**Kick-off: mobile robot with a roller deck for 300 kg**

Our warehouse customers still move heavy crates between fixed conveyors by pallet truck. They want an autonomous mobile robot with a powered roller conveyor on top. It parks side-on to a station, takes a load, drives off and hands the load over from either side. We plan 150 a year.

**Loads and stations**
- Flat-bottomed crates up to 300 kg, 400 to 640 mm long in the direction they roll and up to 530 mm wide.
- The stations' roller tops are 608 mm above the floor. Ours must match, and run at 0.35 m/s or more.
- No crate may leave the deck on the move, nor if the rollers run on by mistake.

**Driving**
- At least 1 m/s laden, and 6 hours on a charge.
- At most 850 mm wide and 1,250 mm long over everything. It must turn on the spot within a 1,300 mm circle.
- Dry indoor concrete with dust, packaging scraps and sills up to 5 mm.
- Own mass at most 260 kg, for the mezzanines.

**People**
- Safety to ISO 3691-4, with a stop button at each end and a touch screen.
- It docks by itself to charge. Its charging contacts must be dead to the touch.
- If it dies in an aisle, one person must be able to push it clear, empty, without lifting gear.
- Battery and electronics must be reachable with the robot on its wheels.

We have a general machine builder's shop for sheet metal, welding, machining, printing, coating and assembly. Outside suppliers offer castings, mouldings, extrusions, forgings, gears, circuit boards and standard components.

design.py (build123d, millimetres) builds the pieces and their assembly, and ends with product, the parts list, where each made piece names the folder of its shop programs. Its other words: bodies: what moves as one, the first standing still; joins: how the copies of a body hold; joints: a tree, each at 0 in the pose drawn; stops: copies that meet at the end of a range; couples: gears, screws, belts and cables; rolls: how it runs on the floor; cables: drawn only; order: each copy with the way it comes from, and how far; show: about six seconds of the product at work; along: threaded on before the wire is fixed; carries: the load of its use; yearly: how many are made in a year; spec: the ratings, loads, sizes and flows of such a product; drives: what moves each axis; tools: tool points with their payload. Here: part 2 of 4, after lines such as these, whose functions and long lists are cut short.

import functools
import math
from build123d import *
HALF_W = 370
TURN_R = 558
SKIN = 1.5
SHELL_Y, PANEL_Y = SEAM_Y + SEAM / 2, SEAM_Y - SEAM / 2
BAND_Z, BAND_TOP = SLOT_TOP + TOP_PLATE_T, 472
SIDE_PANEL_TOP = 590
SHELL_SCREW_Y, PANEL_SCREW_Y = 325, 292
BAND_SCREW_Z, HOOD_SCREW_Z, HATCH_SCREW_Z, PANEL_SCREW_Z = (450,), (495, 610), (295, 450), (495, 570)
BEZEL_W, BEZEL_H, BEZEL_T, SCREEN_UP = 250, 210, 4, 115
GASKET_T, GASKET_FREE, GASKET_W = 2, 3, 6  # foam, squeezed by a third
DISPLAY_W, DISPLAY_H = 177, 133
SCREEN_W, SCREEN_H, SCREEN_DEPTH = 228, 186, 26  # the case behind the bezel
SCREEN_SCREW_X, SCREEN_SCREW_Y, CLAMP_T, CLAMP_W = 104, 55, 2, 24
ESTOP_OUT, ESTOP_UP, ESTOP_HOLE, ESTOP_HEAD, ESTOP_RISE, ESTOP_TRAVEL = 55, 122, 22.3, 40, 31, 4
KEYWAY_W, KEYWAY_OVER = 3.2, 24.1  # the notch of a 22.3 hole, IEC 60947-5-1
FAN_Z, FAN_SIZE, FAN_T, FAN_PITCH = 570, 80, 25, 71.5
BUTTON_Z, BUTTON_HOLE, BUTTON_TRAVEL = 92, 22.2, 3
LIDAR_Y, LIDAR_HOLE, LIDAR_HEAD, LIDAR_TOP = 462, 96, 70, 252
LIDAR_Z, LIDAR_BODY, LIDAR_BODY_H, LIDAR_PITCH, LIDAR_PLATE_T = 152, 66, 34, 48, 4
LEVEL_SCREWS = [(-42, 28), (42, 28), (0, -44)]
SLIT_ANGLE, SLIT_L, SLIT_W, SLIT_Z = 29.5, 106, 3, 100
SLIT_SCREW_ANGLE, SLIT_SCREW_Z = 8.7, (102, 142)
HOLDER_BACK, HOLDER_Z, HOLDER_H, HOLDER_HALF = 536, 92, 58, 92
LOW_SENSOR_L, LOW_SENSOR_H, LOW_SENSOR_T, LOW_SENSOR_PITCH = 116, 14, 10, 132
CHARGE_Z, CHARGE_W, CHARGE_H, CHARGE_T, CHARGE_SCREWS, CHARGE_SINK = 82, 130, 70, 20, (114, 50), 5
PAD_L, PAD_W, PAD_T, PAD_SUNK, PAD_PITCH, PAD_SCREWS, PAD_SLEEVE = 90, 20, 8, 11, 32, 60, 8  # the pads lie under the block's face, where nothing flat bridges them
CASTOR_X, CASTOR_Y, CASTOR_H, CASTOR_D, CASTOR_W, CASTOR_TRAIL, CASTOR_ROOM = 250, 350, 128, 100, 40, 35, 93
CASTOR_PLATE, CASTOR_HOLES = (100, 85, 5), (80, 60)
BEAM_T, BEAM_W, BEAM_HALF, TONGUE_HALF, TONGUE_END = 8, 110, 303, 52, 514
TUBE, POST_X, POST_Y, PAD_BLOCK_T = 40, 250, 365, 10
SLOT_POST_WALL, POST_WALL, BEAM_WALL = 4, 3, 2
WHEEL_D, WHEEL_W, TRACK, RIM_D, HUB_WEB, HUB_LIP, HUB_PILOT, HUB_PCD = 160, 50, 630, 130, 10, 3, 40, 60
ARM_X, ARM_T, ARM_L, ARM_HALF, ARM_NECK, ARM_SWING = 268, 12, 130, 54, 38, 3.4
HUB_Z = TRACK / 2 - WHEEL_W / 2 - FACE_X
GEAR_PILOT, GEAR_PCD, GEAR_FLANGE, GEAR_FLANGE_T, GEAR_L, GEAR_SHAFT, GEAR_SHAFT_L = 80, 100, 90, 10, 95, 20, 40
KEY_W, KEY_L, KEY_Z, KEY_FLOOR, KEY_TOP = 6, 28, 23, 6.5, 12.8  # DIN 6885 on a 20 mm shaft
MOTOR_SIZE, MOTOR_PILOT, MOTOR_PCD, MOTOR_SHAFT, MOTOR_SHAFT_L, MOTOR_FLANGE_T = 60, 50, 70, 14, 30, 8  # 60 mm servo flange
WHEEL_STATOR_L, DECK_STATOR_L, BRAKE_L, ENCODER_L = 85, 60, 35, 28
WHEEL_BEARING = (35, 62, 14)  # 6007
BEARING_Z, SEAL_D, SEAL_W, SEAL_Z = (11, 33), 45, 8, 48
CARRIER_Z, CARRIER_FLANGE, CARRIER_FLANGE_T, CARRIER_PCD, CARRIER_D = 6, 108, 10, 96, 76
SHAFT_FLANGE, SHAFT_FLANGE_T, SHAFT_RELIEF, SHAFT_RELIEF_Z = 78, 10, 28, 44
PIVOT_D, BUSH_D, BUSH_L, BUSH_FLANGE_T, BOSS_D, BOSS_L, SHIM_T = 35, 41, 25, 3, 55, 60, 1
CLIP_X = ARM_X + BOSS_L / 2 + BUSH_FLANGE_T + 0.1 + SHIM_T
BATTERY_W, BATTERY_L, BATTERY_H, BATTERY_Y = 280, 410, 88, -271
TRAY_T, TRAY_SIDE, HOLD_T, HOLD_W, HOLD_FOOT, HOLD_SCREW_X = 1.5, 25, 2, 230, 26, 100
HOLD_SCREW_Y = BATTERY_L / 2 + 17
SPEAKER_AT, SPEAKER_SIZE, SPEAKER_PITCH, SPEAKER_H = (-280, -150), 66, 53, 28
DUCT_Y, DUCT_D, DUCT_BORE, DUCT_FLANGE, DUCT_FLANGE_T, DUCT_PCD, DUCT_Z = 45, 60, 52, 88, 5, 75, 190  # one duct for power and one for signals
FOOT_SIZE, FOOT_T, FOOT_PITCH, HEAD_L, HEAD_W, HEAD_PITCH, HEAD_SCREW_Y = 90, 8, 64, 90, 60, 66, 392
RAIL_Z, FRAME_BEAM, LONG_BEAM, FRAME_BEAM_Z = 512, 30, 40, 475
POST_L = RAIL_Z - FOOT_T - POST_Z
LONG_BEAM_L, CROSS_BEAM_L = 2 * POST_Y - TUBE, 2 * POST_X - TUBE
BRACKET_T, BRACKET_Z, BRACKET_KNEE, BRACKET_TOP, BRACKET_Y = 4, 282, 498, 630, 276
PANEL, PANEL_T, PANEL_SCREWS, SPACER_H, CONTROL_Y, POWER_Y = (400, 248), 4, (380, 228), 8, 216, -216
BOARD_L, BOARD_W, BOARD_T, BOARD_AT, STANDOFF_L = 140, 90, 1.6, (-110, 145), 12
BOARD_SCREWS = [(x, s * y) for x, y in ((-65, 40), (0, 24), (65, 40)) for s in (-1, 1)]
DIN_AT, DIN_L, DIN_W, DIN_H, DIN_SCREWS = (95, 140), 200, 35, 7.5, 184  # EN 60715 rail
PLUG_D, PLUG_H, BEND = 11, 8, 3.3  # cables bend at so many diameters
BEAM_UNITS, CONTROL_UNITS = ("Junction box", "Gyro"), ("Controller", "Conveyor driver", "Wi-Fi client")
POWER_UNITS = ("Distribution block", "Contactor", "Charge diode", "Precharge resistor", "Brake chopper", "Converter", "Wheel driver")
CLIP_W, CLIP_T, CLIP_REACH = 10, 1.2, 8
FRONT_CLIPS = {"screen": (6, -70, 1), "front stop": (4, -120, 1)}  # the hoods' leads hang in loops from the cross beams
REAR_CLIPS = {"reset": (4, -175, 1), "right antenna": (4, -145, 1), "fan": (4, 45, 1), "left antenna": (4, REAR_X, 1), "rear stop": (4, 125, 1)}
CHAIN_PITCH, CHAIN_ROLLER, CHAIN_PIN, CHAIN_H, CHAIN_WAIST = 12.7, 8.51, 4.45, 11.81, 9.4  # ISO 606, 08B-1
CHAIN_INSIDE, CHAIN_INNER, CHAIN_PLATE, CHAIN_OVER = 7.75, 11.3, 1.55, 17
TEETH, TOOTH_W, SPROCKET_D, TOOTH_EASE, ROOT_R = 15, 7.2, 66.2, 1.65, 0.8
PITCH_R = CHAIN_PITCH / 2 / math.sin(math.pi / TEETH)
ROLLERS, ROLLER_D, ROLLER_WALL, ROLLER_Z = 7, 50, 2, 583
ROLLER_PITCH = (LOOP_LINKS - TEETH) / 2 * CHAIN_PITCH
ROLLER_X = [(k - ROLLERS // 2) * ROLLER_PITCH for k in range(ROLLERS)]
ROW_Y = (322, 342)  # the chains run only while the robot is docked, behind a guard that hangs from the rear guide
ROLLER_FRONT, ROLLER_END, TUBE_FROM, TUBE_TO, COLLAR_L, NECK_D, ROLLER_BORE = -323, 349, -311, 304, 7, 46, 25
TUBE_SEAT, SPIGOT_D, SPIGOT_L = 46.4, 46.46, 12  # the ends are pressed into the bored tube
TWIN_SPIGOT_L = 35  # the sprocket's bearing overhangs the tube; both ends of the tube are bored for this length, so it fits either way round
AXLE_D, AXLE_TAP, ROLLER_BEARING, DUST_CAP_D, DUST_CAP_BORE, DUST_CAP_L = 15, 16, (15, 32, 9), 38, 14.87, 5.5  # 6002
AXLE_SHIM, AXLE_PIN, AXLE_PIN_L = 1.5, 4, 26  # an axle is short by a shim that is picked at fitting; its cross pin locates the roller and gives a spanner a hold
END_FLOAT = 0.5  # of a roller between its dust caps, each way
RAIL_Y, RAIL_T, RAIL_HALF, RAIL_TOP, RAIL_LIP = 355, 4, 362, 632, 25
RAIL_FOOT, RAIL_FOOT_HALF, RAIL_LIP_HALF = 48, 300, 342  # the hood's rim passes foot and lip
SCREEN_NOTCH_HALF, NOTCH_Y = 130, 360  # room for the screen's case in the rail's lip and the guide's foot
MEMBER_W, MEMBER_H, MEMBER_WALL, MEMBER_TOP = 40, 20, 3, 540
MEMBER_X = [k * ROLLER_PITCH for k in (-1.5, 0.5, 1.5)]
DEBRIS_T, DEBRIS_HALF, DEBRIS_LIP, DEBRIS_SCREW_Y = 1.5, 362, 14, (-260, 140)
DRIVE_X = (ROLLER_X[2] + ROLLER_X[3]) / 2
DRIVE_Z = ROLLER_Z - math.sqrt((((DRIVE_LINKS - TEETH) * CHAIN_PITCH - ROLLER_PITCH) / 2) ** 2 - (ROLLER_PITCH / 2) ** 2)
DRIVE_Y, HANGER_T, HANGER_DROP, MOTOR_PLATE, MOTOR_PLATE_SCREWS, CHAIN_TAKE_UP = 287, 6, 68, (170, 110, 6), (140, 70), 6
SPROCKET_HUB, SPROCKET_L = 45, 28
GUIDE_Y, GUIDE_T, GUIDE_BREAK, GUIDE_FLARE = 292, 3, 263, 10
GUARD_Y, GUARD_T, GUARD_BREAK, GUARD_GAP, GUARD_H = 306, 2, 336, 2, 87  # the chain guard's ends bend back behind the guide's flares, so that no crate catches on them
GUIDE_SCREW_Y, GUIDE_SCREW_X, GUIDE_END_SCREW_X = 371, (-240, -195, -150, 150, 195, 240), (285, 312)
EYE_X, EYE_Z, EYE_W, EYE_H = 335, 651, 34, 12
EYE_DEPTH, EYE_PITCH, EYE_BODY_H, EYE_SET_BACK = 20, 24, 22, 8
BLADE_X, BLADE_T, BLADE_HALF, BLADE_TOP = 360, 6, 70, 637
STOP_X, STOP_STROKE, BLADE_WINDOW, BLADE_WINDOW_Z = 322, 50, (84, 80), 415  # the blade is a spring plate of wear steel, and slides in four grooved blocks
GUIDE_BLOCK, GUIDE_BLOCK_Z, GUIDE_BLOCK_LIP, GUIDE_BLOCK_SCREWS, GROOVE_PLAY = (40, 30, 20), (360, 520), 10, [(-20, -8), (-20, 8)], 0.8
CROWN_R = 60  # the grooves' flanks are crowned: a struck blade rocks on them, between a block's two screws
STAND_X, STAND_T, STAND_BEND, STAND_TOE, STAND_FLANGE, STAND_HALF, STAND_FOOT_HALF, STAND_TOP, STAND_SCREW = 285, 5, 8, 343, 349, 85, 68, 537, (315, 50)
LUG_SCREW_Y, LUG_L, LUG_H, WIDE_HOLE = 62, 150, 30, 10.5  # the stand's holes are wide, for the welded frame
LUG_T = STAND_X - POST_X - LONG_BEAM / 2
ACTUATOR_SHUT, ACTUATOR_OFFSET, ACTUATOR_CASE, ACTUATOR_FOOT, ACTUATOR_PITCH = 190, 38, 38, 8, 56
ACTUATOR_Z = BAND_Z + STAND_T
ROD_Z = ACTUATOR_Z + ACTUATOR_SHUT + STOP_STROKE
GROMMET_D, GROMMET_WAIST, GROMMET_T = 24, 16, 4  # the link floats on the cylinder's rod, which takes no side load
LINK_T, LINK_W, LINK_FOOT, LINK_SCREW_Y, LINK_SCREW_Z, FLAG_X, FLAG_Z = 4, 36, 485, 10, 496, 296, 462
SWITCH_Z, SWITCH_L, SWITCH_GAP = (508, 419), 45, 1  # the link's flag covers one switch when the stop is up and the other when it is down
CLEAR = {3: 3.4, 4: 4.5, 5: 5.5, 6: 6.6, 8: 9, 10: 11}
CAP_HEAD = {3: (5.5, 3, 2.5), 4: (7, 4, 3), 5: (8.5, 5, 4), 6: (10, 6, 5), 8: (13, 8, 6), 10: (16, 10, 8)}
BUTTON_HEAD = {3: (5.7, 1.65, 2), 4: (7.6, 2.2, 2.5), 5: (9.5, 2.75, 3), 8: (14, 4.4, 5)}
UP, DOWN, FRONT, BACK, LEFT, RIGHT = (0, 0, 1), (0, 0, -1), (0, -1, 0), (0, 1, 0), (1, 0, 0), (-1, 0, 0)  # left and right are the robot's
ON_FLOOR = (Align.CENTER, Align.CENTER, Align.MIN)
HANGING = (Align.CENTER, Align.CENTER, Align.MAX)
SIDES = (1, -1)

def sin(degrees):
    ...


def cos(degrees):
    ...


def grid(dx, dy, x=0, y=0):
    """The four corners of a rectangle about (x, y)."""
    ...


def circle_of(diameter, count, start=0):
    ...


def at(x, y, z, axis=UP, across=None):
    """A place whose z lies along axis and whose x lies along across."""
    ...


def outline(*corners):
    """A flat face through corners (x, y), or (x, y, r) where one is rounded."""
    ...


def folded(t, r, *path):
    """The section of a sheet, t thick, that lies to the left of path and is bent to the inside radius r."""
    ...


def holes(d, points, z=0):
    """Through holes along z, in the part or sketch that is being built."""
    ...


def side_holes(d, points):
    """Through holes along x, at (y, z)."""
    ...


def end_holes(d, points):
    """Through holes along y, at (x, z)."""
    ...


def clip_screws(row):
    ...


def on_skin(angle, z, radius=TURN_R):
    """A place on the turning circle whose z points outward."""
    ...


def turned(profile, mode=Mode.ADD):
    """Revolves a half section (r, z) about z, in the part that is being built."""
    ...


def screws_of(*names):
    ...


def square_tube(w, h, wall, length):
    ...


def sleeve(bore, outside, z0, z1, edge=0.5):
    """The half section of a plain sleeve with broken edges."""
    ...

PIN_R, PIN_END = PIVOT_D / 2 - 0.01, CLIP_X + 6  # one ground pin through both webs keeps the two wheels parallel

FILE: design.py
PIN_HALF = [(PIN_R, CLIP_X), (PIN_R - 1, CLIP_X), (PIN_R - 1, CLIP_X + 1.6), (PIN_R, CLIP_X + 1.6), (PIN_R, PIN_END - 1), (PIN_R - 1, PIN_END), (0, PIN_END)]  # grooves for DIN 471, 35 mm


def make_pivot_pin():
    with BuildPart() as pin:
        turned([(r, -z) for r, z in PIN_HALF[::-1]] + PIN_HALF)
    return pin.part


CARRIER_END = SEAL_Z + SEAL_W
CARRIER_OUTSIDE = [(GEAR_PILOT / 2 - 0.62, CARRIER_Z), (GEAR_PILOT / 2 - 0.02, CARRIER_Z + 0.6), (GEAR_PILOT / 2 - 0.02, ARM_T), (CARRIER_FLANGE / 2, ARM_T), (CARRIER_FLANGE / 2, ARM_T + CARRIER_FLANGE_T),
                   (CARRIER_D / 2, ARM_T + CARRIER_FLANGE_T), (CARRIER_D / 2, CARRIER_END - 1), (CARRIER_D / 2 - 1, CARRIER_END)]
SEAT_R, SLIDE_R = WHEEL_BEARING[1] / 2 - 0.008, WHEEL_BEARING[1] / 2 + 0.015  # the outboard seat is K7; in the inboard one, H7, the ring finds its own place
SPACER_Z, SPACER_D = BEARING_Z[0] + WHEEL_BEARING[2], 43
CARRIER_INSIDE = [(SEAT_R + 1, CARRIER_END), (SEAT_R, CARRIER_END - 1), (SEAT_R, BEARING_Z[1]), (SEAT_R - 3, BEARING_Z[1]), (SEAT_R - 3, SPACER_Z + 0.2),
                  (SLIDE_R, SPACER_Z + 0.2), (SLIDE_R, CARRIER_Z + 1), (SLIDE_R + 1, CARRIER_Z)]
SPACER_PROFILE = sleeve(WHEEL_BEARING[0] + 0.1, SPACER_D, SPACER_Z, BEARING_Z[1], 0.3)


def make_bearing_spacer():
    with BuildPart() as spacer:
        turned(SPACER_PROFILE)
    return spacer.part


def make_bearing_carrier():
    with BuildPart() as carrier:
        turned(CARRIER_OUTSIDE + CARRIER_INSIDE)
        holes(CLEAR[6], circle_of(CARRIER_PCD, 6, 30))
    return carrier.part


WEB_Z, JOURNAL_R, SHOULDER_Z = HUB_Z + WHEEL_W - HUB_WEB, WHEEL_BEARING[0] / 2 + 0.007, BEARING_Z[1] + WHEEL_BEARING[2]  # m5
SHAFT_END, GROOVE_Z = WEB_Z + 8, BEARING_Z[0] - 1.6  # groove for DIN 471, 35 mm
SHAFT_OUTSIDE = [(JOURNAL_R - 0.6, CARRIER_Z), (JOURNAL_R, CARRIER_Z + 0.6), (JOURNAL_R, GROOVE_Z), (JOURNAL_R - 1, GROOVE_Z), (JOURNAL_R - 1, BEARING_Z[0]), (JOURNAL_R, BEARING_Z[0]), (JOURNAL_R, SHOULDER_Z),
                 (SEAL_D / 2 - 0.5, SHOULDER_Z), (SEAL_D / 2, SHOULDER_Z + 1), (SEAL_D / 2, WEB_Z - SHAFT_FLANGE_T), (SHAFT_FLANGE / 2, WEB_Z - SHAFT_FLANGE_T), (SHAFT_FLANGE / 2, WEB_Z),
                 (HUB_PILOT / 2 - 0.02, WEB_Z), (HUB_PILOT / 2 - 0.02, SHAFT_END - 1), (HUB_PILOT / 2 - 1.02, SHAFT_END)]
SHAFT_INSIDE = [(SHAFT_RELIEF / 2, SHAFT_END), (SHAFT_RELIEF / 2, SHAFT_RELIEF_Z), (GEAR_SHAFT / 2, SHAFT_RELIEF_Z), (GEAR_SHAFT / 2, CARRIER_Z + 0.6), (GEAR_SHAFT / 2 + 0.6, CARRIER_Z)]


def make_wheel_shaft():
    with BuildPart() as shaft:
        turned(SHAFT_OUTSIDE + SHAFT_INSIDE)
        with Locations((KEY_TOP / 2, 0, 0)):
            Box(KEY_TOP, KEY_W, SHAFT_RELIEF_Z, align=ON_FLOOR, mode=Mode.SUBTRACT)
        holes(8, circle_of(HUB_PCD, 6))
    return shaft.part


HUB_END, RIM_R = HUB_Z + WHEEL_W, RIM_D / 2 + 0.09  # the tyre's band is pressed on, up to the lip
HUB_OUTSIDE = [(RIM_D / 2 + HUB_LIP, HUB_Z - HUB_LIP), (RIM_D / 2 + HUB_LIP, HUB_Z), (RIM_R, HUB_Z), (RIM_R, HUB_END - 1), (RIM_R - 1, HUB_END)]
HUB_INSIDE = [(HUB_PILOT / 2, HUB_END), (HUB_PILOT / 2, WEB_Z + 1), (HUB_PILOT / 2 + 1, WEB_Z), (RIM_D / 2 - 7, WEB_Z), (RIM_D / 2 - 7, HUB_Z - HUB_LIP + 1), (RIM_D / 2 - 6, HUB_Z - HUB_LIP)]


def make_wheel_hub():
    with BuildPart() as hub:
        turned(HUB_OUTSIDE + HUB_INSIDE)
        holes(CLEAR[8], circle_of(HUB_PCD, 6))
    return hub.part


# ---------------------------------------------------------------- carriers of the electrics

def make_battery_tray():
    half = BATTERY_W / 2 + 1 + TRAY_T
    with BuildPart() as tray:
        with BuildSketch(Plane.XZ):
            add(folded(TRAY_T, TRAY_T, (-half, TRAY_SIDE), (-half, 0), (half, 0), (half, TRAY_SIDE)))
        extrude(amount=BATTERY_L / 2 - 10, both=True)
        Box(HOLD_W, BATTERY_L + 2 * HOLD_FOOT, TRAY_T, align=ON_FLOOR)
        holes(CLEAR[5], grid(2 * HOLD_SCREW_X, 2 * HOLD_SCREW_Y))
    return tray.part


def make_battery_clamp():
    face = BATTERY_L / 2
    with BuildPart() as clamp:
        with BuildSketch(Plane.YZ):
            add(folded(HOLD_T, HOLD_T, (face - 18, BATTERY_H), (face, BATTERY_H), (face, 0), (face + HOLD_FOOT, 0)))
        extrude(amount=HOLD_W / 2, both=True)
        holes(CLEAR[5], [(s * HOLD_SCREW_X, HOLD_SCREW_Y) for s in SIDES])
    return clamp.part


def make_power_plate():
    with BuildPart() as plate:
        with BuildSketch():
            with Locations((0, POWER_Y)):
                RectangleRounded(*PANEL, 6)
        extrude(amount=PANEL_T)
        holes(CLEAR[4], grid(*PANEL_SCREWS, 0, POWER_Y))
        holes(4, screws_of(*POWER_UNITS))
    return plate.part


def din_screws():
    return [(DIN_AT[0] + s * DIN_SCREWS / 2, DIN_AT[1]) for s in SIDES]


def make_control_plate():
    with BuildPart() as plate:
        with BuildSketch():
            with Locations((0, CONTROL_Y)):
                RectangleRounded(*PANEL, 6)
        extrude(amount=PANEL_T)
        holes(CLEAR[4], grid(*PANEL_SCREWS, 0, CONTROL_Y))
        holes(4, screws_of(*CONTROL_UNITS) + din_screws())
        holes(4.2, [(x + BOARD_AT[0], y + BOARD_AT[1]) for x, y in BOARD_SCREWS])  # self-clinching M3 standoffs
    return plate.part


def make_io_board():
    with BuildPart() as board:
        Box(BOARD_L, BOARD_W, BOARD_T, align=ON_FLOOR)
        holes(3.2, BOARD_SCREWS)
    return board.part


def make_lidar_plate():
    with BuildPart() as plate:
        extrude(outline((-TONGUE_HALF, 38, 6), (-TONGUE_HALF, 10, 6), (-35, -36, 6), (0, -56, 12), (35, -36, 6), (TONGUE_HALF, 10, 6), (TONGUE_HALF, 38, 6)), LIDAR_PLATE_T, DOWN)
        holes(CLEAR[5], LEVEL_SCREWS)
        holes(CLEAR[4], grid(LIDAR_PITCH, LIDAR_PITCH))
    return plate.part


def make_sensor_holder():
    """Printed; its front lies against the inside of the skirt, along -Y."""
    inside = TURN_R - SKIN
    with BuildPart() as holder:
        with BuildSketch():
            with Locations((0, -TURN_R)):
                Rectangle(2 * HOLDER_HALF, 2 * (TURN_R - HOLDER_BACK))
            Circle(inside, mode=Mode.INTERSECT)
        extrude(amount=HOLDER_H)
        with BuildSketch(Plane(at(0, -HOLDER_BACK, SLIT_Z - HOLDER_Z, FRONT))):
            SlotOverall(SLIT_L + 4, SLIT_W + 4)
            with Locations((0, 30)):
                RectangleRounded(140, 30, 6)
        extrude(amount=TURN_R - HOLDER_BACK, mode=Mode.SUBTRACT)
        with Locations(*[on_skin(s * SLIT_SCREW_ANGLE, z - HOLDER_Z, inside) for s in SIDES for z in SLIT_SCREW_Z]):
            Hole(2.3 / 2, 10)
        with Locations(*[at(s * LOW_SENSOR_PITCH / 2, -HOLDER_BACK, SLIT_Z - HOLDER_Z, FRONT) for s in SIDES]):
            Hole(2.3 / 2, 10)
    return holder.part


def make_charging_block():
    with BuildPart() as block:
        with BuildSketch():
            RectangleRounded(CHARGE_W, CHARGE_H, 8)
        extrude(amount=CHARGE_T)
        with BuildSketch(Plane.XY.offset(CHARGE_T)):
            with GridLocations(0, PAD_PITCH, 1, 2):
                RectangleRounded(PAD_L + 0.4, PAD_W + 0.4, 4.2)
        extrude(amount=-PAD_SUNK, mode=Mode.SUBTRACT)
        holes(PAD_SLEEVE + 0.2, grid(PAD_SCREWS, PAD_PITCH))  # brass sleeves take the screws' force and the current
        with Locations(*[(x, y, CHARGE_T) for x, y in grid(*CHARGE_SCREWS)]):
            CounterBoreHole(CLEAR[4] / 2, 8 / 2, CHARGE_SINK)
    return block.part


def make_charging_pad():
    with BuildPart() as pad:
        with BuildSketch():
            RectangleRounded(PAD_L, PAD_W, 4)
        extrude(amount=PAD_T)
        holes(5, [(s * PAD_SCREWS / 2, 0) for s in SIDES])
    return pad.part


DUCT_END = DUCT_Z - BAND_Z
DUCT_OUTSIDE = [(DUCT_D / 2 - 1, DUCT_END), (DUCT_D / 2, DUCT_END + 1), (DUCT_D / 2, 0), (DUCT_FLANGE / 2, 0), (DUCT_FLANGE / 2, DUCT_FLANGE_T)]
DUCT_INSIDE = [(DUCT_BORE / 2 + 2, DUCT_FLANGE_T), (DUCT_BORE / 2, DUCT_FLANGE_T - 2), (DUCT_BORE / 2, DUCT_END + 1.5), (DUCT_BORE / 2 + 1.5, DUCT_END)]


def make_cable_duct():
    with BuildPart() as duct:
        turned(DUCT_OUTSIDE + DUCT_INSIDE)
        holes(CLEAR[4], circle_of(DUCT_PCD, 3, 90))
    return duct.part


def make_screen_clamp():
    reach = SCREEN_W / 2 + 3 + CLAMP_T - SCREEN_SCREW_X
    with BuildPart() as clamp:
        with BuildSketch(Plane.XZ):
            add(folded(CLAMP_T, CLAMP_T, (-8, -CLAMP_T), (reach, -CLAMP_T), (reach, SCREEN_DEPTH - GASKET_T - SKIN)))
        extrude(amount=CLAMP_W / 2, both=True)
        holes(CLEAR[4], [(0, 0)])
    return clamp.part


# ---------------------------------------------------------------- upper frame

def make_frame_post():
    return square_tube(TUBE, TUBE, POST_WALL, POST_L)


def frame_beam(size, wall, length):
    with BuildPart() as beam:
        add(square_tube(size, size, wall, length))
        end_holes(4, [(0, TUBE / 2)])  # vents the welded tube
    return beam.part


def make_long_beam():
    return frame_beam(LONG_BEAM, POST_WALL, LONG_BEAM_L)


def make_cross_beam():
    with BuildPart() as beam:
        add(frame_beam(FRAME_BEAM, BEAM_WALL, CROSS_BEAM_L))
        with Locations(*[at(0, FRAME_BEAM / 2, x + CROSS_BEAM_L / 2, BACK) for x, _ in clip_screws([*FRONT_CLIPS, *REAR_CLIPS])]):  # one pattern serves both ends
            Hole(3.3 / 2, BEAM_WALL)
    return beam.part


def lug_screws():
    return [(s * LUG_SCREW_Y, FRAME_BEAM_Z) for s in SIDES]


def make_stand_lug():
    """Lies on the side of a long beam and holds the top of a load stop's stand."""
    with BuildPart() as lug:
        with BuildSketch():
            RectangleRounded(LUG_L, LUG_H, 5)
        extrude(amount=LUG_T)
        holes(8, [(y, 0) for y, _ in lug_screws()])
    return lug.part


def make_post_foot():
    with BuildPart() as foot:
        with BuildSketch():
            RectangleRounded(FOOT_SIZE, FOOT_SIZE, 12)
        extrude(amount=FOOT_T)
        holes(CAP_HEAD[10][0] + 1, [(0, 0)])  # the top plate's screw head is its pilot
        holes(CLEAR[8], grid(FOOT_PITCH, FOOT_PITCH))
    return foot.part


def make_post_head():
    with BuildPart() as head:
        with BuildSketch():
            with Locations((0, (HEAD_W - TUBE) / 2 - 2)):
                RectangleRounded(HEAD_L, HEAD_W, 5)
        extrude(amount=FOOT_T)
        holes(8, [(s * HEAD_PITCH / 2, HEAD_SCREW_Y - POST_Y) for s in SIDES])
    return head.part


def cover_bracket(side):
    """Reaches from a rear post to the side, where shells and panels are screwed to it."""
    x, y = HALF_W - SKIN, POST_Y - TUBE / 2 + 10
    with BuildPart() as bracket:
        with BuildSketch(Plane.XY.offset(BRACKET_Z)):
            add(folded(BRACKET_T, BRACKET_T, (x, BRACKET_Y), (x, y), (POST_X + TUBE / 2, y)))
        extrude(amount=BRACKET_KNEE - BRACKET_Z)
        with BuildSketch(Plane.YZ.offset(x)):
            add(outline((BRACKET_Y, BRACKET_KNEE), (y - 12, BRACKET_KNEE), (y - 12, BRACKET_TOP, 4), (SHELL_Y + 2, BRACKET_TOP, 4), (SHELL_Y + 2, SIDE_PANEL_TOP - 4, 4), (BRACKET_Y, SIDE_PANEL_TOP - 4, 4)))
        extrude(amount=-BRACKET_T)
        with BuildSketch(Plane(at((x + POST_X + TUBE / 2) / 2, y, (BRACKET_Z + BRACKET_KNEE) / 2, FRONT))):
            RectangleRounded(50, 160, 20)
        extrude(amount=BRACKET_T, mode=Mode.SUBTRACT)
        side_holes(4, [(SHELL_SCREW_Y, z) for z in BAND_SCREW_Z + HOOD_SCREW_Z] + [(PANEL_SCREW_Y, z) for z in HATCH_SCREW_Z + PANEL_SCREW_Z])
        if side < 0:
            mirror(about=Plane.YZ, mode=Mode.REPLACE)
    return bracket.part


def make_cover_bracket_left():
    return cover_bracket(1)


def make_cover_bracket_right():
    return cover_bracket(-1)


# ---------------------------------------------------------------- roller deck

def guide_screws():
    return [*GUIDE_SCREW_X, *[s * x for s in SIDES for x in GUIDE_END_SCREW_X]]


def rail_screws():
    return [i * POST_X + j * HEAD_PITCH / 2 for i in SIDES for j in SIDES]


def make_roller_rail():
    with BuildPart() as rail:
        with BuildSketch(Plane.YZ):
            add(folded(RAIL_T, RAIL_T, (RAIL_Y + RAIL_LIP, RAIL_TOP), (RAIL_Y, RAIL_TOP), (RAIL_Y, RAIL_Z), (RAIL_Y + RAIL_FOOT, RAIL_Z)))
        extrude(amount=RAIL_HALF, both=True)
        for x, z, half in ((RAIL_HALF, RAIL_Z, RAIL_HALF - RAIL_FOOT_HALF), (RAIL_HALF, RAIL_TOP, RAIL_HALF - RAIL_LIP_HALF), (0, RAIL_TOP, SCREEN_NOTCH_HALF)):
            with Locations(*[(s * x, RAIL_Y, z) for s in SIDES]):
                Box(2 * half, 2 * RAIL_FOOT, 5 * RAIL_T, mode=Mode.SUBTRACT)
        end_holes(8.2, [(x, ROLLER_Z) for x in ROLLER_X])  # close, for the chains' centres
        holes(CLEAR[8], [(x, HEAD_SCREW_Y) for x in rail_screws()])
        with Locations(*[(x, GUIDE_SCREW_Y, RAIL_TOP) for x in guide_screws()]):
            Hole(4 / 2, RAIL_T)
    return rail.part


def make_cross_member():
    with BuildPart() as member:
        add(square_tube(MEMBER_W, MEMBER_H, MEMBER_WALL, 2 * RAIL_Y))
        with Locations(*[at(0, MEMBER_H / 2, RAIL_Y - y, BACK) for y in DEBRIS_SCREW_Y]):
            Hole(3 / 2, MEMBER_WALL)
    return member.part


def make_motor_hanger():
    top, half = MEMBER_TOP - MEMBER_H - DRIVE_Z, ROLLER_PITCH + MEMBER_W / 2 - 4
    with BuildPart() as hanger:
        with BuildSketch():
            add(outline((-half, top), (-half, top - 15, 5), (-MOTOR_PLATE[0] / 2, -HANGER_DROP, 10), (MOTOR_PLATE[0] / 2, -HANGER_DROP, 10), (half, top - 15, 5), (half, top)))
            RectangleRounded(GEAR_FLANGE + 8, GEAR_FLANGE + 2 * CHAIN_TAKE_UP + 4, 6, mode=Mode.SUBTRACT)
        extrude(amount=HANGER_T)
        holes(6, grid(*MOTOR_PLATE_SCREWS))
    return hanger.part


def make_motor_plate():
    with BuildPart() as plate:
        with BuildSketch():
            RectangleRounded(*MOTOR_PLATE[:2], 8)
            with GridLocations(*MOTOR_PLATE_SCREWS, 2, 2):  # the slots set the chain's tension
                SlotCenterToCenter(2 * CHAIN_TAKE_UP, CLEAR[6], rotation=90, mode=Mode.SUBTRACT)
        extrude(amount=MOTOR_PLATE[2])
        holes(GEAR_PILOT + 0.4, [(0, 0)])
        holes(6, circle_of(GEAR_PCD, 4, 45))
    return plate.part


def debris_screws():
    return [(x, y) for x in MEMBER_X for y in DEBRIS_SCREW_Y]


def make_debris_tray():
    with BuildPart() as tray:
        with BuildSketch(Plane.XZ):
            add(folded(DEBRIS_T, DEBRIS_T, (-DEBRIS_HALF, DEBRIS_LIP), (-DEBRIS_HALF, 0), (DEBRIS_HALF, 0), (DEBRIS_HALF, DEBRIS_LIP)))
        extrude(amount=RAIL_Y - 1, both=True)
        with BuildSketch():  # the drive chain passes here, with no room for a finger beside it
            with GridLocations(ROLLER_PITCH + 34, 0, 2, 1):
                with Locations((DRIVE_X, ROW_Y[0])):
                    RectangleRounded(CHAIN_H + 10, CHAIN_OVER + 6, 4)
            with GridLocations(2 * BLADE_X, 0, 2, 1):  # the blades rise through these notches
                RectangleRounded(2 * BLADE_T + 8, 2 * BLADE_HALF + 6, 2)
        extrude(amount=DEBRIS_LIP, mode=Mode.SUBTRACT)
        holes(4, debris_screws())
    return tray.part


def make_tray_strip():
    """Stands on the debris tray and closes the chain guard's slots from below, round the rollers' lower halves."""
    height = ROLLER_Z - MEMBER_TOP - DEBRIS_T
    with BuildPart() as strip:
        with BuildSketch(Plane.XZ):
            Rectangle(2 * (DEBRIS_HALF - 5), height, align=(Align.CENTER, Align.MIN))
            with Locations(*[(x, height) for x in ROLLER_X]):
                Circle(ROLLER_D / 2 + GUARD_GAP, mode=Mode.SUBTRACT)
        extrude(amount=DEBRIS_T)
    return strip.part


TUBE_L = TUBE_TO - TUBE_FROM
TUBE_END = [(TUBE_SEAT / 2 + 0.5, 0), (TUBE_SEAT / 2, 0.5), (TUBE_SEAT / 2, TWIN_SPIGOT_L + 1), (ROLLER_D / 2 - ROLLER_WALL, TWIN_SPIGOT_L + 2)]


def make_roller_tube():
    with BuildPart() as tube:
        turned([(ROLLER_D / 2, TUBE_L), (ROLLER_D / 2, 0), *TUBE_END, *[(r, TUBE_L - z) for r, z in TUBE_END[::-1]]])
    return tube.part


ROLLER_SEAT = ROLLER_BEARING[1] - 0.02  # N7


def bearing_pocket(length):
    """The inside of a roller end, from its outer face at z = 0."""
    r, w = ROLLER_SEAT / 2, ROLLER_BEARING[2]
    return [(r + 0.5, 0), (r, -0.5), (r, -w), (ROLLER_BORE / 2, -w), (ROLLER_BORE / 2, -length)]


def spigot(shoulder, length):
    """The end that is pressed into the tube."""
    return [(SPIGOT_D / 2 - 1, -shoulder - length), (SPIGOT_D / 2, 1 - shoulder - length), (SPIGOT_D / 2, -shoulder), (ROLLER_D / 2, -shoulder)]


HOUSING_L, SPROCKET_REACH = TUBE_FROM - ROLLER_FRONT, ROLLER_END - TUBE_TO
HOUSING_OUTSIDE = spigot(HOUSING_L, SPIGOT_L) + [(ROLLER_D / 2, -1), (ROLLER_D / 2 - 1, 0)]


def make_roller_housing():
    with BuildPart() as housing:
        turned(HOUSING_OUTSIDE + bearing_pocket(HOUSING_L + SPIGOT_L))
    return housing.part


def tooth_blank(z, root):
    """The half section of one row of teeth about z, from a hub of radius root."""
    tip, knee, w = SPROCKET_D / 2, SPROCKET_D / 2 - CHAIN_PITCH / 2, TOOTH_W / 2
    return [(root, z - w, ROOT_R), (knee, z - w), (tip, z - w + TOOTH_EASE), (tip, z + w - TOOTH_EASE), (knee, z + w), (root, z + w, ROOT_R)]


def tooth_gap():
    """One gap between teeth, on +x (ISO 606): points on flank, seat and flank, three to an arc."""
    seat, flank, spread = 0.505 * CHAIN_ROLLER, 0.12 * CHAIN_ROLLER * (TEETH + 2), 70 - 45 / TEETH
    end = Vector(PITCH_R - seat * cos(spread), seat * sin(spread))
    centre = Vector(PITCH_R - (seat + flank) * cos(spread), (seat + flank) * sin(spread))
    on, tip = [centre + Vector(cos(spread - a), -sin(spread - a)) * flank for a in (8, 17)]
    return [(p.X, p.Y) for p in (tip, on, end)] + [(PITCH_R - seat, 0)] + [(p.X, -p.Y) for p in (end, on, tip)]


def cut_teeth(z0, z1):
    p = tooth_gap()
    gap = Face(Wire([*[Edge.make_three_point_arc(*p[k:k + 3]) for k in (0, 2, 4)], Edge.make_line(p[6], (SPROCKET_D, 0)), Edge.make_line((SPROCKET_D, 0), p[0])]))
    extrude([Location((0, 0, z0), 360 * k / TEETH) * gap for k in range(TEETH)], z1 - z0, UP, mode=Mode.SUBTRACT)


ROW_Z = [y - ROLLER_END for y in ROW_Y]
TWIN_OUTSIDE = [*spigot(SPROCKET_REACH, TWIN_SPIGOT_L), (ROLLER_D / 2, COLLAR_L - SPROCKET_REACH), (NECK_D / 2, COLLAR_L - SPROCKET_REACH, ROOT_R),
                *tooth_blank(ROW_Z[0], NECK_D / 2), *tooth_blank(ROW_Z[1], NECK_D / 2), (NECK_D / 2, -0.5), (NECK_D / 2 - 0.5, 0)]


def make_twin_sprocket():
    with BuildPart() as sprocket:
        turned(TWIN_OUTSIDE + bearing_pocket(SPROCKET_REACH + TWIN_SPIGOT_L))
        cut_teeth(ROW_Z[0] - TOOTH_W / 2, ROW_Z[1] + TOOTH_W / 2)
    return sprocket.part


AXLE_GROUND = AXLE_D - 0.04  # the standing inner rings slide on it
AXLE_FRONT, AXLE_PIN_Y = AXLE_SHIM - RAIL_Y, ROLLER_FRONT - END_FLOAT - DUST_CAP_L - AXLE_PIN / 2


def make_roller_axle():
    with BuildPart() as axle:
        post(AXLE_GROUND, AXLE_FRONT, RAIL_Y)
        with Locations((0, 0, RAIL_Y), (0, 0, AXLE_FRONT)):
            Hole(8 / 2, AXLE_TAP)
        side_holes(AXLE_PIN, [(0, AXLE_PIN_Y)])
    return axle.part


DUST_CAP_OUTSIDE = [(10, 0), (10, 1), (DUST_CAP_D / 2, 1), (DUST_CAP_D / 2, 3), (12, DUST_CAP_L)]


def make_dust_cap():
    with BuildPart() as cap:
        turned([(0, 0), *DUST_CAP_OUTSIDE, (0, DUST_CAP_L)])
        Hole(DUST_CAP_BORE / 2)
    return cap.part


# ---------------------------------------------------------------- load stops

GROOVE_X, BLADE_FOOT = BLADE_X - BLADE_T / 2, GUIDE_BLOCK_Z[0] - GUIDE_BLOCK[1] / 2
GROOVE_FLOOR = STAND_HALF - STAND_T - BLADE_HALF - GROOVE_PLAY
CROWN_X = (BLADE_T + GROOVE_PLAY) / 2 + CROWN_R


def actuator_screws():
    return [(0, s * ACTUATOR_PITCH / 2) for s in SIDES]


def link_screws():
    return [(s * LINK_SCREW_Y, LINK_SCREW_Z) for s in SIDES]


def stand_screws():
    return [(STAND_SCREW[0], s * STAND_SCREW[1]) for s in SIDES]

def make_stop_blade():
    with BuildPart() as blade:
        with BuildSketch(Plane.YZ.offset(BLADE_X)):
            with Locations((0, (BLADE_FOOT + BLADE_TOP) / 2)):
                RectangleRounded(2 * BLADE_HALF, BLADE_TOP - BLADE_FOOT, 4)
            with Locations((0, BLADE_WINDOW_Z)):
                RectangleRounded(*BLADE_WINDOW, 25, mode=Mode.SUBTRACT)
        extrude(amount=-BLADE_T)
        side_holes(CLEAR[5], link_screws())
    return blade.part


def make_stop_stand():
    knee = BAND_Z + 2 * STAND_T + STAND_BEND
    with BuildPart() as stand:
        with BuildSketch(Plane.XY.offset(knee)):
            add(folded(STAND_T, STAND_BEND, (STAND_FLANGE, STAND_HALF), (STAND_X, STAND_HALF), (STAND_X, -STAND_HALF), (STAND_FLANGE, -STAND_HALF)))
        extrude(amount=STAND_TOP - knee)
        with BuildSketch(Plane.XZ):
            add(folded(STAND_T, STAND_BEND, (STAND_X, knee), (STAND_X, BAND_Z), (STAND_TOE, BAND_Z)))
        extrude(amount=STAND_FOOT_HALF, both=True)
        with BuildSketch(Plane.YZ.offset(STAND_X + STAND_T)):  # the actuator's motor stands in this window
            with Locations((0, ACTUATOR_Z + ACTUATOR_CASE + 43)):
                RectangleRounded(104, 102, 12)
        extrude(amount=-STAND_T, mode=Mode.SUBTRACT)
        holes(WIDE_HOLE, stand_screws())
        side_holes(WIDE_HOLE, lug_screws())
        holes(5, [(STOP_X, y) for _, y in actuator_screws()])
        end_holes(CLEAR[6], [(GROOVE_X + x, z + dz) for z in GUIDE_BLOCK_Z for x, dz in GUIDE_BLOCK_SCREWS])
        side_holes(8.5, [(0, z) for z in SWITCH_Z])
    return stand.part


def make_guide_block():  # its back lies on a flange of the stand
    length, width, height = GUIDE_BLOCK
    with BuildPart() as block:
        with Locations((GUIDE_BLOCK_LIP - length / 2, 0)):
            Box(length, width, height, align=ON_FLOOR)
        with BuildSketch(Plane.XY.offset(GROOVE_FLOOR)):
            Rectangle(2 * GUIDE_BLOCK_LIP, width)
            with GridLocations(2 * CROWN_X, 0, 2, 1):
                Circle(CROWN_R, mode=Mode.SUBTRACT)
        extrude(amount=height, mode=Mode.SUBTRACT)
        holes(6, GUIDE_BLOCK_SCREWS)
    return block.part


def make_stop_link():  # joins rod and blade; its inner leg is the switches' flag
    top, face = ROD_Z + GROMMET_T + LINK_T, BLADE_X - BLADE_T
    with BuildPart() as link:
        with BuildSketch(Plane.XZ):
            add(folded(LINK_T, LINK_T, (face, LINK_FOOT), (face, top), (FLAG_X, top), (FLAG_X, FLAG_Z)))
        extrude(amount=LINK_W / 2, both=True)
        holes(GROMMET_WAIST, [(STOP_X, 0)])
        with Locations(*[at(face, y, z, LEFT) for y, z in link_screws()]):
            Hole(5 / 2, LINK_T)
    return link.part


# ---------------------------------------------------------------- standard parts

def post(d, z0, z1, mode=Mode.ADD, x=0, y=0):
    """A cylinder along z, in the part that is being built."""
    with Locations((x, y, (z0 + z1) / 2)):
        Cylinder(d / 2, abs(z1 - z0), mode=mode)


def hexagon(flats, z0, z1, mode=Mode.ADD):
    extrude(Pos(0, 0, z0) * outline(*circle_of(flats / cos(30), 6)), z1 - z0, UP, mode=mode)


def shank(d, length):
    return [(d / 2, 0), (d / 2, 0.12 * d - length), (0.38 * d, -length), (0, -length)]


@functools.cache
def cap_screw(d, length):
    head, height, key = CAP_HEAD[d]
    with BuildPart() as screw:
        turned([(0, height), (0.45 * head, height), (head / 2, 0.9 * height), (head / 2, 0), *shank(d, length)])
        hexagon(key, 0.45 * height, height, Mode.SUBTRACT)
    return screw.part


@functools.cache
def button_screw(d, length):
    head, height, key = BUTTON_HEAD[d]
    with BuildPart() as screw:
        turned([(0, height), (0.36 * head, height, 0.3 * head), (head / 2, 0.15 * height), (head / 2, 0), *shank(d, length)])
        hexagon(key, 0.35 * height, height, Mode.SUBTRACT)
    return screw.part


def tapping_screw(d, head, height):
    with BuildPart() as screw:
        turned([(0, height), (head / 2, height, 0.55 * height), (head / 2, 0), (d / 2, 0), (d / 2, d / 2 - 9.5), (0.4, -9.5), (0, -9.5)])
        with Locations(Location((0, 0, height), 0), Location((0, 0, height), 90)):
            Box(d, d / 4, 1.1 * height, mode=Mode.SUBTRACT)
    return screw.part


def set_screw(d, length):
    with BuildPart() as screw:
        turned([(0, 0), *shank(d, length)])
        hexagon(d / 2, -d / 2, 0, Mode.SUBTRACT)
    return screw.part


def make_rod_grommet():  # one half; the sleeves of two meet in the link's hole
    with BuildPart() as grommet:
        post(GROMMET_D, 0, GROMMET_T)
        post(GROMMET_WAIST, GROMMET_T, GROMMET_T + LINK_T / 2)
        Hole(8.4 / 2)
    return grommet.part


@functools.cache
def nut(d, flats, height):
    with BuildPart() as part:
        hexagon(flats, 0, height)
        Hole(d / 2)
    return part.part


def make_lock_nut():
    with BuildPart() as part:
        hexagon(7, 0, 3.2)
        post(6.6, 3.2, 5)
        Hole(4 / 2)
    return part.part


def p_clip(d):
    """Drawn closed; the cable runs along y and the screw stands at +x."""
    with BuildPart() as clip:
        with BuildSketch(Plane.XZ):
            Rectangle(d / 2 + CLIP_REACH + CLIP_W / 2, 2 * CLIP_T, align=(Align.MIN, Align.MIN))
            with Locations((0, d / 2 + CLIP_T)):
                Circle(d / 2 + CLIP_T)
                Circle(d / 2, mode=Mode.SUBTRACT)
        extrude(amount=CLIP_W / 2, both=True)
        fillet(clip.edges().filter_by(Axis.Z).group_by(Axis.X)[-1], 4)
        holes(4.4, [(d / 2 + CLIP_REACH, 0)])
    return clip.part


@functools.cache
def ring(bore, outside, height, edge=0):
    with BuildPart() as part:
        post(outside, 0, height)
        Hole(bore / 2)
        if edge:
            chamfer(part.edges().filter_by(GeomType.CIRCLE), edge)
    return part.part


def circlip(groove, outside, thickness):
    with BuildPart() as clip:
        post(outside, 0, thickness)
        with Locations((outside / 2, 0, 0)):
            Box(4, 10, thickness, align=ON_FLOOR)
            Box(outside / 2, 2, thickness, align=ON_FLOOR, mode=Mode.SUBTRACT)
        Hole(groove / 2)
        holes(2, [(outside / 2 - 0.3, s * 3) for s in SIDES])
    return clip.part


def make_pivot_bush():
    with BuildPart() as bush:
        post(BUSH_D + 6, 0, BUSH_FLANGE_T)
        post(BUSH_D + 0.04, BUSH_FLANGE_T - BUSH_L, 0)
        Hole(PIVOT_D / 2 + 0.02)
    return bush.part


def make_shaft_seal():
    a, b = SEAL_D / 2, WHEEL_BEARING[1] / 2 + 0.02
    with BuildPart() as seal:
        turned([(b, 0), (b, SEAL_W), (a + 1.5, SEAL_W), (a, 2.5), (a, 1.5), (a + 2.5, 1), (a + 3.5, SEAL_W - 2), (b - 2, SEAL_W - 2), (b - 2, 0)])
    return seal.part


def key_shape(mode=Mode.ADD):
    extrude(Plane((KEY_FLOOR, 0, KEY_Z), UP, LEFT) * outline(*[(x, y, KEY_W / 2 - 0.01) for x, y in (grid(KEY_L, KEY_W)[k] for k in (0, 2, 3, 1))]), KEY_W, LEFT, mode=mode)


def make_key():
    with BuildPart() as key:
        key_shape()
    return key.part


def make_tyre():  # tread and steel band as one
    with BuildPart() as tyre:
        turned([(RIM_D / 2, HUB_Z + 1), (RIM_D / 2 + 1, HUB_Z), (WHEEL_D / 2, HUB_Z, 4), (WHEEL_D / 2, HUB_END, 4), (RIM_D / 2, HUB_END)])
    return tyre.part


# ---------------------------------------------------------------- castors

CASTOR_AXLE = at(0, CASTOR_TRAIL, CASTOR_D / 2 - CASTOR_H, LEFT)


def make_castor_plate():
    with BuildPart() as plate:
        with BuildSketch():
            RectangleRounded(*CASTOR_PLATE[:2], 7.5)
        extrude(amount=-CASTOR_PLATE[2])
        holes(CLEAR[8], grid(*CASTOR_HOLES))
        turned([(0, -5), (26, -5), (32, -9.5), (8, -9.5), (8, -19.2), (11, -19.2), (8, -22.2), (0, -22.2)])  # upper race and king pin
    return plate.part


def make_castor_fork():
    with BuildPart() as fork:
        with BuildSketch(Plane.XZ):
            add(folded(4, 4, (26.5, -95), (26.5, -15), (-26.5, -15), (-26.5, -95)))
        extrude(amount=CASTOR_D, both=True)
        with BuildSketch(Plane.YZ):
            add(outline((-32, -15), (-32, -25), (CASTOR_TRAIL - 2, -100, 12), (CASTOR_TRAIL + 17, -82, 12), (32, -25), (32, -15)))
        extrude(amount=CASTOR_D, both=True, mode=Mode.INTERSECT)
        turned([(0, -15), (32, -15), (32, -10), (0, -10)])  # lower race
        post(16.2, -22, 0, Mode.SUBTRACT)
        with Locations(CASTOR_AXLE):
            Cylinder(6, 53)
            with Locations((0, 0, 29), (0, 0, -29)):
                Cylinder(10, 5)
    return fork.part


def make_castor_wheel():
    r, w = CASTOR_D / 2, CASTOR_W / 2
    half = [(6.1, 22.3), (18, 22.3), (18, 9), (33, 9), (36, w - 1), (38, w), (r, w, 5)]
    with BuildPart() as wheel:
        turned(half + [(p[0], -p[1], *p[2:]) for p in half[::-1]])
    return wheel.part


# ---------------------------------------------------------------- gearbox and motors

def make_gearbox_housing():
    with BuildPart() as housing:
        with BuildSketch():
            RectangleRounded(GEAR_FLANGE, GEAR_FLANGE, 9)
        extrude(amount=-GEAR_FLANGE_T)
        post(GEAR_PILOT - 0.03, 0, 3)
        post(GEAR_PILOT, -70, -GEAR_FLANGE_T)
        with BuildSketch(Plane.XY.offset(-70)):
            RectangleRounded(MOTOR_SIZE + 2, MOTOR_SIZE + 2, 5)
        extrude(amount=70 - GEAR_L)
        holes(CLEAR[6], circle_of(GEAR_PCD, 4, 45))
        turned([(0, 3), (12.55, 3), (12.55, -12), (30.05, -12), (30.05, -52.2), (16.05, -52.2), (16.05, 4 - GEAR_L), (MOTOR_PILOT / 2, 4 - GEAR_L), (MOTOR_PILOT / 2, -GEAR_L), (0, -GEAR_L)], Mode.SUBTRACT)
        with Locations(*[(x, y, -GEAR_L) for x, y in circle_of(MOTOR_PCD, 4, 45)]):
            Hole(5 / 2, 12)
    return housing.part


def make_gearbox_output():
    with BuildPart() as output:
        turned([(0, GEAR_SHAFT_L), (GEAR_SHAFT / 2 - 1, GEAR_SHAFT_L), (GEAR_SHAFT / 2 - 0.005, GEAR_SHAFT_L - 1), (GEAR_SHAFT / 2 - 0.005, 4), (12.5, 4), (12.5, -12.1), (30, -12.1), (30, -52.1), (0, -52.1)])
        key_shape(Mode.SUBTRACT)
    return output.part


def make_gearbox_input():
    with BuildPart() as sun:
        post(32, 4.2 - GEAR_L, -52.3)
        post(MOTOR_SHAFT, -GEAR_L, MOTOR_SHAFT_L - GEAR_L, Mode.SUBTRACT)
        with Locations((MOTOR_SHAFT / 2, 0, -GEAR_L)):
            Box(4.6, 5, MOTOR_SHAFT_L, align=ON_FLOOR, mode=Mode.SUBTRACT)
    return sun.part


def motor_block(z0, z1, size=MOTOR_SIZE):
    """A length of the motor's case, whose corners are cut back for the flange screws."""
    a, b = size / 2, 11
    extrude(Pos(0, 0, z0) * outline((a, -b), (a, b), (b, a), (-b, a), (-a, b), (-a, -b), (-b, -a), (b, -a)), z1 - z0, UP)


def plug(place):
    """A keyed socket with its plug, standing on place."""
    with Locations(place):
        Cylinder(PLUG_D / 2, PLUG_H, align=ON_FLOOR)
        with Locations((0, PLUG_D / 2, 0)):
            Box(2, 2, PLUG_H - 2, align=ON_FLOOR)


MOTOR_PLUG = at(MOTOR_SIZE / 2, 0, 0, LEFT)


def motor_stator(length):
    with BuildPart() as stator:
        with BuildSketch():
            RectangleRounded(MOTOR_SIZE, MOTOR_SIZE, 2)
        extrude(amount=-MOTOR_FLANGE_T)
        post(MOTOR_PILOT - 0.03, 0, 3)
        motor_block(-length, -MOTOR_FLANGE_T)
        holes(CLEAR[5], circle_of(MOTOR_PCD, 4, 45))
        Hole(MOTOR_SHAFT / 2 + 0.05)
        post(33, 4 - length, -12, Mode.SUBTRACT)
        plug(Pos(0, 0, 15 - length) * MOTOR_PLUG)
    return stator.part


def motor_rotor(length):
    with BuildPart() as rotor:
        post(MOTOR_SHAFT, -length - BRAKE_L - 8, MOTOR_SHAFT_L)
        with Locations((MOTOR_SHAFT / 2, 0, 6)):  # key, 5 x 5 x 22
            Box(4, 5, 22, align=ON_FLOOR)
        post(32, 4.2 - length, -12.2)  # magnets
        post(44, -length - 14, -length - 9)  # brake disc
    return rotor.part


def make_motor_brake():
    with BuildPart() as brake:
        motor_block(-BRAKE_L, 0)
        Hole(MOTOR_SHAFT / 2 + 0.05)
        post(45, -14.2, -8.8, Mode.SUBTRACT)
    return brake.part


def make_motor_encoder():
    with BuildPart() as encoder:
        motor_block(-ENCODER_L, 0)
        chamfer(encoder.edges().group_by(Axis.Z)[0], 2)
        post(MOTOR_SHAFT + 1, -9, 0, Mode.SUBTRACT)
        plug(Pos(0, 0, -ENCODER_L / 2) * MOTOR_PLUG)
    return encoder.part


def make_drive_sprocket():
    hub = TOOTH_W / 2 - SPROCKET_L
    with BuildPart() as sprocket:
        turned([(GEAR_SHAFT / 2, hub), (SPROCKET_HUB / 2, hub), *tooth_blank(0, SPROCKET_HUB / 2)[:-1], (GEAR_SHAFT / 2, TOOTH_W / 2)])
        cut_teeth(-TOOTH_W / 2, TOOTH_W / 2)
        with Locations((KEY_TOP / 2, 0, 0)):
            Box(KEY_TOP, KEY_W, 3 * SPROCKET_L, mode=Mode.SUBTRACT)
        with Locations(at(SPROCKET_HUB / 2, 0, -SPROCKET_L / 2, LEFT)):
            Hole(6 / 2, SPROCKET_HUB / 2 - GEAR_SHAFT / 2)
    return sprocket.part


def chain_pins(centres):
    """The pins of a loop round equal sprockets, clockwise from the top of the first, and where a roller sits in each sprocket."""
    points, pins, seats, start = [Vector(*c) for c in centres], [], [], 0
    for a, b, c in zip(points, points[1:] + points[:1], (points * 2)[2:]):
        way, onward = (b - a).normalized(), (c - b).normalized()
        out, run = math.degrees(math.atan2(way.X, -way.Y)), (b - a).length / CHAIN_PITCH
        wrap = way.get_angle(onward) / 360 * TEETH
        for s in range(math.ceil(start - 1e-6), math.ceil(start + run + wrap - 1e-6)):
            angle = out - max(s - start - run, 0) * 360 / TEETH
            pins.append(a + way * min(s - start, run) * CHAIN_PITCH + Vector(cos(angle), sin(angle)) * PITCH_R)
        seats.append(angle)
        start += run + wrap
    return pins, seats[-1:] + seats[:-1]


LOOP_CENTRES = [(0, 0), (ROLLER_PITCH, 0)]
DRIVE_CENTRES = LOOP_CENTRES + [(ROLLER_PITCH / 2, DRIVE_Z - ROLLER_Z)]


def chain_link(outer):
    ends = [(s * CHAIN_PITCH / 2, 0) for s in SIDES]
    inside, over = (CHAIN_INNER + 0.1, CHAIN_INNER + 0.1 + 2 * CHAIN_PLATE) if outer else (CHAIN_INSIDE, CHAIN_INNER)
    with BuildPart() as link:
        with BuildSketch(Plane.XY.offset(inside / 2), Plane.XY.offset(-over / 2)):
            SlotCenterToCenter(CHAIN_PITCH, CHAIN_H)
            with GridLocations(0, CHAIN_WAIST + CHAIN_PITCH, 1, 2):
                Circle(CHAIN_PITCH / 2, mode=Mode.SUBTRACT)
        extrude(amount=(over - inside) / 2)
        with Locations(*ends):
            Cylinder(*((CHAIN_PIN / 2, CHAIN_OVER) if outer else (CHAIN_ROLLER / 2, CHAIN_INSIDE)))
        if not outer:
            holes(CHAIN_PIN + 0.16, ends)
    return link.part.solid()


def chain(centres):
    pins, links = chain_pins(centres)[0], [chain_link(False), chain_link(True)]
    places = [Location((p + q) / 2, math.degrees(math.atan2(q.Y - p.Y, q.X - p.X))) for p, q in zip(pins, pins[1:] + pins[:1])]
    return Part(Compound([links[k % 2].moved(place) for k, place in enumerate(places)]).wrapped)


ACTUATOR_PLUG = at(-ACTUATOR_OFFSET - 21, 0, ACTUATOR_CASE + 15, RIGHT)
ACTUATOR_BORE = ACTUATOR_CASE + 28


def make_actuator_housing():
    with BuildPart() as housing:
        Box(30, ACTUATOR_PITCH + 16, ACTUATOR_FOOT, align=ON_FLOOR)
        holes(CLEAR[5], actuator_screws())
        post(30, 0, ACTUATOR_CASE)
        with BuildSketch(Plane.XY.offset(ACTUATOR_CASE)):  # gear case
            with Locations((-ACTUATOR_OFFSET / 2, 0)):
                SlotCenterToCenter(ACTUATOR_OFFSET, 44)
        extrude(amount=30)
        post(34, ACTUATOR_CASE + 30, ACTUATOR_CASE + 88, x=-ACTUATOR_OFFSET)  # motor
        post(33, ACTUATOR_CASE + 30, ACTUATOR_SHUT - 15)
        post(20.1, ACTUATOR_BORE, ACTUATOR_SHUT, Mode.SUBTRACT)
        plug(ACTUATOR_PLUG)
    return housing.part


def make_actuator_rod():
    with BuildPart() as rod:
        post(20, ACTUATOR_BORE - ACTUATOR_SHUT, 0)
        chamfer(rod.edges().group_by(Axis.Z)[-1], 1)
        Hole(8 / 2, 16)
    return rod.part


def make_position_switch():
    with BuildPart() as switch:
        post(8, 0, SWITCH_L - 8)
        post(6.5, SWITCH_L - 8, SWITCH_L)
    return switch.part


# ---------------------------------------------------------------- controls and sensors

SCREEN_PLUG = at(0, -70, -SCREEN_DEPTH, DOWN)


def make_touch_screen():
    with BuildPart() as screen:
        with BuildSketch():
            RectangleRounded(BEZEL_W, BEZEL_H, 6)
        extrude(amount=BEZEL_T)
        chamfer(screen.edges().group_by(Axis.Z)[-1], 2)
        with Locations((0, 0, BEZEL_T)):
            Box(DISPLAY_W + 4, DISPLAY_H + 4, 5, mode=Mode.SUBTRACT)
        with BuildSketch():
            RectangleRounded(SCREEN_W, SCREEN_H, 3)
        extrude(amount=-SCREEN_DEPTH)
        with Locations(*[(x, y, -SCREEN_DEPTH) for x, y in grid(2 * SCREEN_SCREW_X, 2 * SCREEN_SCREW_Y)]):
            Hole(4 / 2, 9)
        plug(SCREEN_PLUG)
    return screen.part


def make_screen_glass():
    with BuildPart() as glass:
        with Locations((0, 0, BEZEL_T - 2.5)):
            Box(DISPLAY_W, DISPLAY_H, 1.5, align=ON_FLOOR)
    return glass.part


def make_screen_gasket():  # drawn at its free thickness
    with BuildPart() as gasket:
        with BuildSketch():
            RectangleRounded(BEZEL_W - 4, BEZEL_H - 4, 4)
            Rectangle(BEZEL_W - 4 - 2 * GASKET_W, BEZEL_H - 4 - 2 * GASKET_W, mode=Mode.SUBTRACT)
        extrude(amount=-GASKET_FREE)
    return gasket.part


def neck(length):
    """The 22 mm neck of a control, with the lug that sits in its hole's notch."""
    post(22, -length, 0)
    with Locations((0, KEYWAY_OVER - ESTOP_HOLE / 2 - 1.2, 0)):
        Box(KEYWAY_W - 0.3, 2, SKIN - 0.2, align=HANGING)


ESTOP_DEPTH = 47


def make_stop_button_body():
    with BuildPart() as body:
        post(29.5, 0, 7)
        neck(13)
        post(18.2, -8, 7, Mode.SUBTRACT)
    return body.part


def make_stop_button_head():
    with BuildPart() as head:
        turned([(0, ESTOP_RISE), (ESTOP_HEAD / 2, ESTOP_RISE, 2), (ESTOP_HEAD / 2, 7 + ESTOP_TRAVEL, 1), (9, 7 + ESTOP_TRAVEL), (9, -3), (0, -3)])
    return head.part


def make_stop_button_contacts():
    with BuildPart() as contacts:
        with Locations((0, 0, -SKIN)):  # the carrier screws onto the button's neck
            Box(29.5, 29.5, 19 - SKIN, align=HANGING)
        Hole(22 / 2, 14)
        with Locations((0, 0, -19)):
            with GridLocations(10, 0, 2, 1):
                Box(9.7, 38, ESTOP_DEPTH - 19, align=HANGING)
    return contacts.part


BUTTON_DEPTH = 37


def make_push_button_body():
    with BuildPart() as body:
        turned([(8.6, 2.2), (12, 2.2), (14, 0.6), (14, 0), (11, 0), (11, -16), (10, -16), (10, -30), (0, -30), (0, -0.3 - BUTTON_TRAVEL), (8.6, -0.3 - BUTTON_TRAVEL)])
        with Locations((0, 0, -30)):
            Box(12, 12, BUTTON_DEPTH - 30, align=HANGING)
    return body.part


def make_push_button_cap():
    with BuildPart() as cap:
        turned([(0, 2.5), (8.5, 2.5, 0.3), (8.5, -0.3), (0, -0.3)])
    return cap.part


LIDAR_PLUGS = [at(s * LIDAR_BODY / 2, 0, LIDAR_BODY_H / 2, (s, 0, 0)) for s in SIDES]  # Ethernet, and supply with the safety outputs


def make_lidar():
    with BuildPart() as lidar:
        with BuildSketch():
            RectangleRounded(LIDAR_BODY, LIDAR_BODY, 8)
        extrude(amount=LIDAR_BODY_H)
        top, r = LIDAR_TOP - LIDAR_Z, LIDAR_HEAD / 2
        turned([(0, LIDAR_BODY_H), (r + 3, LIDAR_BODY_H), (r + 3, LIDAR_BODY_H + 12), (r, LIDAR_BODY_H + 15), (r - 2, top, 4), (0, top)])
        with Locations(*grid(LIDAR_PITCH, LIDAR_PITCH)):
            Hole(4 / 2, 9)
        for place in LIDAR_PLUGS:
            plug(place)
    return lidar.part


LOW_SENSOR_PLUG = at(48, LOW_SENSOR_H / 2, LOW_SENSOR_T - 1, BACK)


def make_low_sensor():
    with BuildPart() as sensor:
        Box(LOW_SENSOR_PITCH + 10, LOW_SENSOR_H, 2, align=ON_FLOOR)
        Box(LOW_SENSOR_L, LOW_SENSOR_H, LOW_SENSOR_T, align=ON_FLOOR)
        holes(3.2, [(s * LOW_SENSOR_PITCH / 2, 0) for s in SIDES])
        plug(LOW_SENSOR_PLUG)
    return sensor.part


EYE_PLUG = at(0, EYE_DEPTH / 2 - 3, 14, BACK)


def photo_eye(wired):
    """Stands on a guide's foot and looks along -Y; its screws lie on y = 0."""
    with BuildPart() as eye:
        with Locations((0, -2, 0)):
            Box(EYE_W - 2, EYE_DEPTH - 2, EYE_BODY_H, align=ON_FLOOR)
        with Locations((0, -(EYE_DEPTH + EYE_SET_BACK) / 2 - 1, EYE_Z - RAIL_TOP - GUIDE_T)):
            Box(EYE_W - 8, EYE_SET_BACK, EYE_H - 2)
        holes(CLEAR[3], [(s * EYE_PITCH / 2, 0) for s in SIDES])
        if wired:
            plug(EYE_PLUG)
    return eye.part


def make_antenna():
    with BuildPart() as antenna:
        turned([(0, 16), (20, 16, 8), (23, 0), (6, 0), (6, -14), (0, -14)])
    return antenna.part


def make_fan():  # frame and rotor as one
    with BuildPart() as fan:
        with BuildSketch():
            RectangleRounded(FAN_SIZE, FAN_SIZE, 4)
            Circle(FAN_SIZE / 2 - 2, mode=Mode.SUBTRACT)
            Circle(17)
            with PolarLocations(FAN_SIZE / 4 + 7, 7):
                Rectangle(FAN_SIZE / 2 - 14, 4, rotation=15)
        extrude(amount=FAN_T)
        holes(CLEAR[4], grid(FAN_PITCH, FAN_PITCH))
        plug(Pos(0, 0, FAN_T))
    return fan.part


def make_speaker():
    with BuildPart() as speaker:
        with BuildSketch():
            RectangleRounded(SPEAKER_SIZE, SPEAKER_SIZE, 6)
        extrude(amount=2)
        turned([(0, 2), (30, 2), (18, 16), (22, 16), (22, SPEAKER_H), (0, SPEAKER_H)])
        turned([(0, 0), (27, 0), (10, 11), (0, 9)], Mode.SUBTRACT)
        holes(CLEAR[4], grid(SPEAKER_PITCH, SPEAKER_PITCH))
        plug(Pos(0, 0, SPEAKER_H))
    return speaker.part


def make_isolator_bezel():
    with BuildPart() as bezel:
        post(40, 0, 5)
        neck(12)
        Hole(8.2 / 2)
    return bezel.part
